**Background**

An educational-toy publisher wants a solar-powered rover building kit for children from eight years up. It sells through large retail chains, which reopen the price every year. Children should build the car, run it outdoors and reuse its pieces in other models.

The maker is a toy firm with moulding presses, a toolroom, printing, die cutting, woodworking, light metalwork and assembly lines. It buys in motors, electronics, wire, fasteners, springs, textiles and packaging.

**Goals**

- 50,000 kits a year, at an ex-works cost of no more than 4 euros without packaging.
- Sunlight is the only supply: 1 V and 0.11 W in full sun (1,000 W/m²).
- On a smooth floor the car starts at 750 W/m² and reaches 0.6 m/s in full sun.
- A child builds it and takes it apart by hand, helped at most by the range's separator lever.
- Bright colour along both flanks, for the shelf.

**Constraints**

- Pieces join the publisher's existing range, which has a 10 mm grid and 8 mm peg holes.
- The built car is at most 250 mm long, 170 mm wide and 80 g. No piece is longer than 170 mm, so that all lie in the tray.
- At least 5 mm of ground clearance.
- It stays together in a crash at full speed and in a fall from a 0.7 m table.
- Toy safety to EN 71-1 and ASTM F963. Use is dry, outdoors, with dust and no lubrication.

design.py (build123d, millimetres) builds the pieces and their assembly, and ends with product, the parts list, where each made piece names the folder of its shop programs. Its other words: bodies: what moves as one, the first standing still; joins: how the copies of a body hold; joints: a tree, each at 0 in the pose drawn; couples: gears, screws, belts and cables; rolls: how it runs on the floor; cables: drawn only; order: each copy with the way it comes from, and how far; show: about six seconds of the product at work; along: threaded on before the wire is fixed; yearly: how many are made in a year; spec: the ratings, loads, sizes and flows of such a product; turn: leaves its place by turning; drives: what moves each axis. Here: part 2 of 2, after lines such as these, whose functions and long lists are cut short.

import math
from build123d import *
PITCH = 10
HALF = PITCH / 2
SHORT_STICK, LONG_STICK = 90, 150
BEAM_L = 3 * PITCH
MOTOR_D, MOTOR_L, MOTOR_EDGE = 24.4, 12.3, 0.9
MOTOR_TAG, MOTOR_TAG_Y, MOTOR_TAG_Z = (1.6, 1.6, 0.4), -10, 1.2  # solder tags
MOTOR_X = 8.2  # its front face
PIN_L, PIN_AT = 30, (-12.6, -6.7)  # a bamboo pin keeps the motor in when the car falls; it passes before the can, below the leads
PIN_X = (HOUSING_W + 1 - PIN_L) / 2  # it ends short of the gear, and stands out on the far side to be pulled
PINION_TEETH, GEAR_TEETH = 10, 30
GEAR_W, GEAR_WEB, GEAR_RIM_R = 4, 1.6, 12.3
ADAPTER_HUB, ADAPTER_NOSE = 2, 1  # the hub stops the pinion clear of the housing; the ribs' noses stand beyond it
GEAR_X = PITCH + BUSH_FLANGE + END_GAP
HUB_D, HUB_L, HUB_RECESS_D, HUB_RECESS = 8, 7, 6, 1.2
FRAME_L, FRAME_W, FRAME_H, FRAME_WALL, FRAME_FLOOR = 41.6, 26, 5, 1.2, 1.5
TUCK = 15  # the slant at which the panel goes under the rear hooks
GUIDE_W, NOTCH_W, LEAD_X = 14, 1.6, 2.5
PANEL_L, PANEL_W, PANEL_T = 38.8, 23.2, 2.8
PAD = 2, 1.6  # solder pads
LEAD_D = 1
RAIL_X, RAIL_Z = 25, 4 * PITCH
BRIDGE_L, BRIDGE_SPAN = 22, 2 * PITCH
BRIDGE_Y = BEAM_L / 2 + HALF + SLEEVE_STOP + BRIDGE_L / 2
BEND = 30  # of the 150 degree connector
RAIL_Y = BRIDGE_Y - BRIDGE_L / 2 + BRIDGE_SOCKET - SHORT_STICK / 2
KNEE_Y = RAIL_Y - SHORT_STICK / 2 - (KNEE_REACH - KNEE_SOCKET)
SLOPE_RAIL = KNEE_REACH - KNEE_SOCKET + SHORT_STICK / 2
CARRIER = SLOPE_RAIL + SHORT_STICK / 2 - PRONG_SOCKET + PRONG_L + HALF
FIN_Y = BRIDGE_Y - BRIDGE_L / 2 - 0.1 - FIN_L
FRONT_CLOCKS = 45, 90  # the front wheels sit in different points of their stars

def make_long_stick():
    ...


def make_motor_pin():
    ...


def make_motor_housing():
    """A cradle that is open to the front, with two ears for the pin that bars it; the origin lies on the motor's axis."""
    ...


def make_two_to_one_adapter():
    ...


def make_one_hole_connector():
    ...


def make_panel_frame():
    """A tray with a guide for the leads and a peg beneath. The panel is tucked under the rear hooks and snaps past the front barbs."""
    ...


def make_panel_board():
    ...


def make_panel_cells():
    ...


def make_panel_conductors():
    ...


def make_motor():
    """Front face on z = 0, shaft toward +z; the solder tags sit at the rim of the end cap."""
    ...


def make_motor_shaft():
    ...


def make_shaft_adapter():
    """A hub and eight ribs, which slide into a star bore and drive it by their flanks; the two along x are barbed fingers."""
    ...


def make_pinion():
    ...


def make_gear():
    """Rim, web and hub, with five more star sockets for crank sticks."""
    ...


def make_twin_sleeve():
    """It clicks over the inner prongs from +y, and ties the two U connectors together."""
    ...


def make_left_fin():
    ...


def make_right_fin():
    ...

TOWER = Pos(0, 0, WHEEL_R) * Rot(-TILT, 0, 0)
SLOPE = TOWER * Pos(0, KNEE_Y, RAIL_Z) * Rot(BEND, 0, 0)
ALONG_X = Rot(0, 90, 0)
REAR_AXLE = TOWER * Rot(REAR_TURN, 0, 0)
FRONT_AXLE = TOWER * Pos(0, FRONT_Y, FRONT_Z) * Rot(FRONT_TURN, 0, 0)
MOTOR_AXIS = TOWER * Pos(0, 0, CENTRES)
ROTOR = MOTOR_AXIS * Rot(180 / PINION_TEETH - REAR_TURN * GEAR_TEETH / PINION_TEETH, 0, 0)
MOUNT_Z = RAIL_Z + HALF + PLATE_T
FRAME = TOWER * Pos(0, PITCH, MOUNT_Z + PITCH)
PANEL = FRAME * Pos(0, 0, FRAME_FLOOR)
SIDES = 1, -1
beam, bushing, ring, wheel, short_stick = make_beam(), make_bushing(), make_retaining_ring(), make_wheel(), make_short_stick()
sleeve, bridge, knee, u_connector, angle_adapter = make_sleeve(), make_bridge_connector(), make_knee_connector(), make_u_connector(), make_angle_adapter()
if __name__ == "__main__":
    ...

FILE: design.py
    assembly = Compound(children=[
        MOTOR_AXIS * make_motor_housing(),  # Motor housing-1
        *[TOWER * Pos(s * HALF, 0, z) * beam for z in (RAIL_Z, 0) for s in SIDES],  # Three-hole beam
        TOWER * Pos(0, PITCH, RAIL_Z + HALF) * make_two_to_one_adapter(),  # Two-to-one adapter-1
        TOWER * Pos(0, PITCH, MOUNT_Z + HALF) * make_one_hole_connector(),  # One-hole connector-1
        FRAME * make_panel_frame(),  # Panel frame-1
        PANEL * make_panel_board(),  # Solar panel-1
        PANEL * make_panel_cells(),  # Solar cells-1
        PANEL * make_panel_conductors(),  # Cell conductors-1
        MOTOR_AXIS * Pos(MOTOR_X, 0, 0) * ALONG_X * make_motor(),  # Motor-1
        ROTOR * Pos(MOTOR_X, 0, 0) * ALONG_X * make_motor_shaft(),  # Motor shaft-1
        MOTOR_AXIS * Pos(PIN_X, *PIN_AT) * make_motor_pin(),  # Motor pin-1
        ROTOR * Pos(GEAR_X - ADAPTER_HUB, 0, 0) * ALONG_X * make_shaft_adapter(),  # Shaft adapter-1
        ROTOR * Pos(GEAR_X + GEAR_W / 2, 0, 0) * ALONG_X * make_pinion(),  # Pinion-1
        REAR_AXLE * Pos(GEAR_X + GEAR_W / 2, 0, 0) * ALONG_X * make_gear(),  # Gear-1
        REAR_AXLE * make_long_stick(),  # Long stick-1
        *[TOWER * Pos(s * RAIL_X, RAIL_Y, RAIL_Z) * Rot(0, 0, 90) * short_stick for s in SIDES],  # Short stick
        TOWER * Pos(0, KNEE_Y, RAIL_Z) * short_stick,  # Short stick-3
        *[SLOPE * Pos(s * RAIL_X, -SLOPE_RAIL, 0) * Rot(0, 0, 90) * short_stick for s in SIDES],  # Short stick
        FRONT_AXLE * short_stick,  # Short stick-6
        *[axle * Rot(0, s * 90, 0) * Pos(0, 0, PITCH) * bushing for axle in (TOWER, FRONT_AXLE) for s in SIDES],  # Bushing
        *[axle * Rot(0, s * 90, 0) * Pos(0, 0, GEAR_X) * ring for axle, s in ((REAR_AXLE, -1), (FRONT_AXLE, 1), (FRONT_AXLE, -1))],  # Retaining ring
        *[REAR_AXLE * Pos(s * (LONG_STICK - HUB_L) / 2, 0, 0) * ALONG_X * Rot(90 - s * 90, 0, 0) * wheel for s in SIDES],  # Wheel
        *[FRONT_AXLE * Pos(s * (SHORT_STICK - HUB_L) / 2, 0, 0) * ALONG_X * Rot(90 + s * 90, 0, 0) * Rot(0, 0, clock) * wheel for s, clock in zip(SIDES, FRONT_CLOCKS)],  # Wheel
        *[TOWER * Pos(s * HALF, BEAM_L / 2 + HALF, RAIL_Z) * Rot(-90, 0, 0) * sleeve for s in SIDES],  # Sleeve
        *[TOWER * Pos(s * (RAIL_X - BRIDGE_SPAN / 2), BRIDGE_Y, RAIL_Z) * bridge for s in SIDES],  # Bridge connector
        TOWER * Pos(RAIL_X, FIN_Y, RAIL_Z) * make_left_fin(),  # Left fin-1
        TOWER * Pos(-RAIL_X, FIN_Y, RAIL_Z) * make_right_fin(),  # Right fin-1
        *[TOWER * Pos(s * RAIL_X, KNEE_Y, RAIL_Z) * Rot(BEND / 2, 0, 0) * knee for s in SIDES],  # Knee connector
        *[SLOPE * Pos(s * (RAIL_X - PITCH), -CARRIER, 0) * u_connector for s in SIDES],  # U connector
        SLOPE * Pos(0, PITCH - CARRIER, 0) * make_twin_sleeve(),  # Twin sleeve-1
        *[SLOPE * Pos(s * HALF, -CARRIER, -PITCH) * angle_adapter for s in SIDES],  # Angle adapter
    ])


def at(place, x=0, y=0, z=0):
    return [round(v, 3) for v in (place * Pos(x, y, z)).position]


def way(place, x, y, z):
    return [round(v, 6) for v in (place * Pos(x, y, z)).position - place.position]


def moulded(name, material="ABS", finish="#1c1c1e plastic"):
    return {name: {"folder": name.lower().replace(" ", "_").replace("-", "_"), "material": material, "finish": finish}}


def put(copy, coming_from, travel):
    return {"put": [copy] if isinstance(copy, str) else copy, "from": coming_from, "travel": travel}


def lead(colour, side, loop):
    """From a pad of the panel through its notch, round the front of the upper beams, to a tag of the motor."""
    x, z = side * LEAD_X, PANEL_T + LEAD_D / 2
    tag = MOTOR_X - MOTOR_L - MOTOR_TAG[0] / 2, MOTOR_TAG_Y - MOTOR_TAG[1] / 2, side * MOTOR_TAG_Z
    return {"d": LEAD_D, "finish": colour, "through": [
        ["frame", at(PANEL, x, PAD[1] / 2 - PANEL_W / 2, z), way(TOWER, 0, -1, 0)],
        ["frame", at(PANEL, x, -FRAME_W / 2 - 1, z), way(TOWER, 0, -1, 0)],
        *[["frame", at(TOWER, *point), way(TOWER, *heading)] for point, heading in loop],
        ["frame", at(MOTOR_AXIS, *tag), way(TOWER, 0.2, 1, -0.1)]]}


GREY, BAMBOO, LIME = "#85878b plastic", "#b07c3e bamboo", "#a6d400 clear plastic"
MOTOR = "small brushed DC solar motor 300, 1 V 0.11 A, 1400 rpm, plain 2 mm shaft"
SOLAR = "small solar panel 1 V 0.11 W, 39 x 23 x 2.8, epoxy"
LEFT, RIGHT = [1, 0, 0], [-1, 0, 0]
ABOVE, BELOW, AHEAD, BEHIND = way(TOWER, 0, 0, 1), way(TOWER, 0, 0, -1), way(TOWER, 0, -1, 0), way(TOWER, 0, 1, 0)
DOWNHILL = way(SLOPE, 0, -1, 0)

product = {
    "name": "Solar-powered rover",
    "yearly": 50000,
    "pieces": {
        **moulded("Motor housing", finish="#2c2c2f plastic"),
        **moulded("Three-hole beam", finish=GREY),
        **moulded("Two-to-one adapter", finish=GREY),
        **moulded("One-hole connector", finish="#4a4b4e plastic"),
        **moulded("Panel frame", finish="#2c2c2f plastic"),
        **moulded("Shaft adapter", "acetal (POM)", "#f0e6cc plastic"),
        **moulded("Pinion", "acetal (POM)"),
        **moulded("Gear", "acetal (POM)", "#68696d plastic"),
        **moulded("Bushing", "acetal (POM)"),
        **moulded("Retaining ring", "acetal (POM)"),
        **moulded("Wheel"),
        **moulded("Sleeve", finish=GREY),
        **moulded("Bridge connector"),
        **moulded("Knee connector"),
        **moulded("U connector"),
        **moulded("Twin sleeve"),
        **moulded("Angle adapter"),
        "Left fin": {"folder": "left_fin", "material": "PP", "finish": LIME},
        "Right fin": {"folder": "right_fin", "material": "PP", "finish": LIME},
        "Long stick": {"folder": "long_stick", "material": "bamboo", "finish": BAMBOO},
        "Short stick": {"folder": "short_stick", "material": "bamboo", "finish": BAMBOO},
        "Motor pin": {"folder": "motor_pin", "material": "bamboo", "finish": BAMBOO},
        "Motor": {"bought": MOTOR, "material": "steel", "finish": "zinc steel", "grams": 21.4},
        "Motor shaft": {"bought": MOTOR, "material": "steel", "finish": "steel", "grams": 0.5},
        "Solar panel": {"bought": SOLAR, "material": "fibreglass and epoxy", "finish": "#8f8e9c plastic", "grams": 3.6},
        "Solar cells": {"bought": SOLAR, "material": "silicon", "finish": "#c4c2d0 plastic", "grams": 0.4},
        "Cell conductors": {"bought": SOLAR, "material": "tinned copper", "finish": "tinned", "grams": 0.04},
    },
    "bodies": {
        "frame": ["Motor housing-1"],
        "rotor": ["Motor shaft-1", "Shaft adapter-1", "Pinion-1"],
        "rear axle": ["Long stick-1", "Gear-1", "Retaining ring-1", "Wheel-1", "Wheel-2"],
        "front axle": ["Short stick-6", "Retaining ring-2", "Retaining ring-3", "Wheel-3", "Wheel-4"],
    },
    "joins": [
        ["Motor-1", "Motor housing-1", "snap"],
        ["Motor pin-1", "Motor housing-1", "press"],  # pushed in and pulled out by hand
        ["Solar panel-1", "Panel frame-1", "snap"],
        ["Solar cells-1", "Solar panel-1", "glue"],  # the cells are soldered to the board and potted in clear epoxy by their maker
        ["Shaft adapter-1", "Motor shaft-1", "press"],
        # Pegs click behind a hole's bead, tubes on a sleeve's nibs and the pinion behind the adapter's barbs; all pull out again by hand.
        *[[a, b, "snap"] for a, b in [
            *[(f"Three-hole beam-{k}", "Motor housing-1") for k in (1, 2, 3, 4)],
            ("One-hole connector-1", "Two-to-one adapter-1"),
            ("Panel frame-1", "One-hole connector-1"),
            ("Pinion-1", "Shaft adapter-1"),
            *[pair for k in (1, 2) for pair in [
                ("Two-to-one adapter-1", f"Three-hole beam-{k}"),
                (f"Sleeve-{k}", f"Three-hole beam-{k}"),
                (f"Bridge connector-{k}", f"Sleeve-{k}"),
                ("Twin sleeve-1", f"U connector-{k}"),
                (f"Angle adapter-{k}", f"U connector-{k}")]]]],
        # A bushing grips by its sprung collar, and the gear or ring before its flange keeps it in.
        *[[f"Bushing-{k}", seat, "press"] for k, seat in enumerate(("Three-hole beam-3", "Three-hole beam-4", "Angle adapter-1", "Angle adapter-2"), 1)],
        # Sticks are pushed by hand between a socket's ribs or a star's lands. The builder sets gear and rings by eye, just clear of the bushings.
        *[[a, b, "press"] for a, b in [
            *[(copy, "Long stick-1") for copy in ("Gear-1", "Retaining ring-1", "Wheel-1", "Wheel-2")],
            *[(copy, "Short stick-6") for copy in ("Retaining ring-2", "Retaining ring-3", "Wheel-3", "Wheel-4")],
            ("Left fin-1", "Short stick-1"),
            ("Right fin-1", "Short stick-2"),
            *[pair for k in (1, 2) for pair in [
                (f"Short stick-{k}", f"Bridge connector-{k}"),
                (f"Short stick-{k}", f"Knee connector-{k}"),
                ("Short stick-3", f"Knee connector-{k}"),
                (f"Short stick-{k + 3}", f"Knee connector-{k}"),
                (f"Short stick-{k + 3}", f"U connector-{k}")]]]],
    ],
    "joints": [
        {"name": "rear axle", "type": "hinge", "on": "frame", "moves": "rear axle", "at": at(REAR_AXLE), "axis": [1, 0, 0]},
        {"name": "front axle", "type": "hinge", "on": "frame", "moves": "front axle", "at": at(FRONT_AXLE), "axis": [1, 0, 0]},
        {"name": "motor", "type": "hinge", "on": "frame", "moves": "rotor", "at": at(MOTOR_AXIS), "axis": [1, 0, 0]},
    ],
    "couples": [{"follows": "motor", "drive": "rear axle", "ratio": -GEAR_TEETH / PINION_TEETH, "between": ["Pinion-1", "Gear-1"]}],
    # The motor gives 0.45 mN m at the panel's 0.11 A, 0.33 mN m at 650 rpm and 0.2 mN m at 1400 rpm; the gears triple it, less a tenth.
    # The panel can't overheat it, so it gives the 0.33 mN m without end. The motor's ratings are estimates.
    # Bushings and rolling take 0.55 to 0.75 mN m at the axle, so the car starts at about 650 W/m2 and reaches 0.7 to 1 m/s in full sun.
    "drives": [{"joint": "rear axle", "by": ["Motor-1", "Motor shaft-1"], "rated": 0.0009, "peak": 0.0012, "speed": 2800}],
    "rolls": {"along": [0, -1, 0], "wheels": [["rear axle", "Wheel-1"], ["rear axle", "Wheel-2"], ["front axle", "Wheel-3"], ["front axle", "Wheel-4"]], "driven_by": "rear axle"},
    # Supply: one rail, from the solar panel, 1 V and 0.11 A in full sun. Its only load is the motor, which has no driver:
    # the red lead joins the plus pad to the motor's plus tag, the black lead the minus tag to the minus pad. Shade stops the car.
    "cables": [
        lead("red plastic", -1, [((-6, -13.5, 54.5), (-0.3, -0.65, -0.7)), ((-9.2, -20.6, 41), (-0.1, 0, -1)), ((-9, -15.8, 24), (0.15, 0.4, -0.9))]),
        lead("black plastic", 1, [((-2.2, -15.5, 55), (-0.4, -0.7, -0.6)), ((-7.5, -21.8, 41.8), (-0.2, 0, -1)), ((-7.7, -16.8, 26.6), (0.1, 0.5, -0.85))]),
    ],
    "order": [
        {"put": ["Motor housing-1"]},
        put("Three-hole beam-1", ABOVE, 10),
        put("Three-hole beam-2", ABOVE, 10),
        put("Two-to-one adapter-1", ABOVE, 10),
        put("One-hole connector-1", ABOVE, 10),
        # The works fit the adapter and the frame, and solder motor and panel together; the buyer gets these two groups as one wired part
        {"group": "motor", "steps": [{"put": ["Motor-1", "Motor shaft-1"]}, put("Shaft adapter-1", LEFT, 10)]},
        put("@motor", AHEAD, 35),
        put("Motor pin-1", RIGHT, 35),
        {"group": "panel", "steps": [{"put": ["Panel frame-1"]}, {
            "put": ["Solar panel-1", "Solar cells-1", "Cell conductors-1"], "from": way(FRAME * Rot(-TUCK, 0, 0), 0, -1, 0), "travel": 30,
            "turn": {"at": at(PANEL, 0, PANEL_W / 2, PANEL_T), "axis": RIGHT, "angle": TUCK}}]},
        put("@panel", ABOVE, 10),
        put("Three-hole beam-3", BELOW, 10),
        put("Three-hole beam-4", BELOW, 10),
        put("Bushing-1", LEFT, 10),
        put("Bushing-2", RIGHT, 12),
        put("Pinion-1", LEFT, 10),
        {"group": "rear axle", "steps": [{"put": ["Long stick-1"]}, put("Gear-1", LEFT, 70)]},
        put("@rear axle", LEFT, 100),
        put("Retaining ring-1", RIGHT, 70),
        put("Wheel-1", LEFT, 12),
        put("Wheel-2", RIGHT, 12),
        put("Sleeve-1", BEHIND, 15),
        put("Sleeve-2", BEHIND, 15),
        put("Bridge connector-1", BEHIND, 12),
        put("Bridge connector-2", BEHIND, 12),
        {"group": "left rail", "steps": [{"put": ["Left fin-1"]}, put("Short stick-1", AHEAD, 90)]},
        put("@left rail", AHEAD, 15),
        {"group": "right rail", "steps": [{"put": ["Right fin-1"]}, put("Short stick-2", AHEAD, 90)]},
        put("@right rail", AHEAD, 15),
        {"group": "cross bar", "steps": [{"put": ["Short stick-3"]}, put("Knee connector-1", LEFT, 35), put("Knee connector-2", RIGHT, 35)]},
        put("@cross bar", AHEAD, 15),
        put("Short stick-4", DOWNHILL, 15),
        put("Short stick-5", DOWNHILL, 15),
        {"group": "front carrier", "steps": [
            {"put": ["Twin sleeve-1"]},
            put("U connector-1", DOWNHILL, 15),
            put("U connector-2", DOWNHILL, 15),
            put("Angle adapter-1", DOWNHILL, 18),
            put("Angle adapter-2", DOWNHILL, 18),
            put("Bushing-3", LEFT, 30),
            put("Bushing-4", RIGHT, 30),
            put("Short stick-6", LEFT, 80),
            put("Retaining ring-2", LEFT, 40),
            put("Retaining ring-3", RIGHT, 40),
            put("Wheel-3", LEFT, 12),
            put("Wheel-4", RIGHT, 12)]},
        put("@front carrier", DOWNHILL, 40),
    ],
    "show": [
        {"move": {"rear axle": 180}, "seconds": 1.5},
        {"move": {"rear axle": 900}, "seconds": 3.5, "steady": True},
        {"move": {"rear axle": 1080}, "seconds": 1.5},
    ],
    "spec": {"grams": 64, "volts": 1, "watts": 0.11},
}
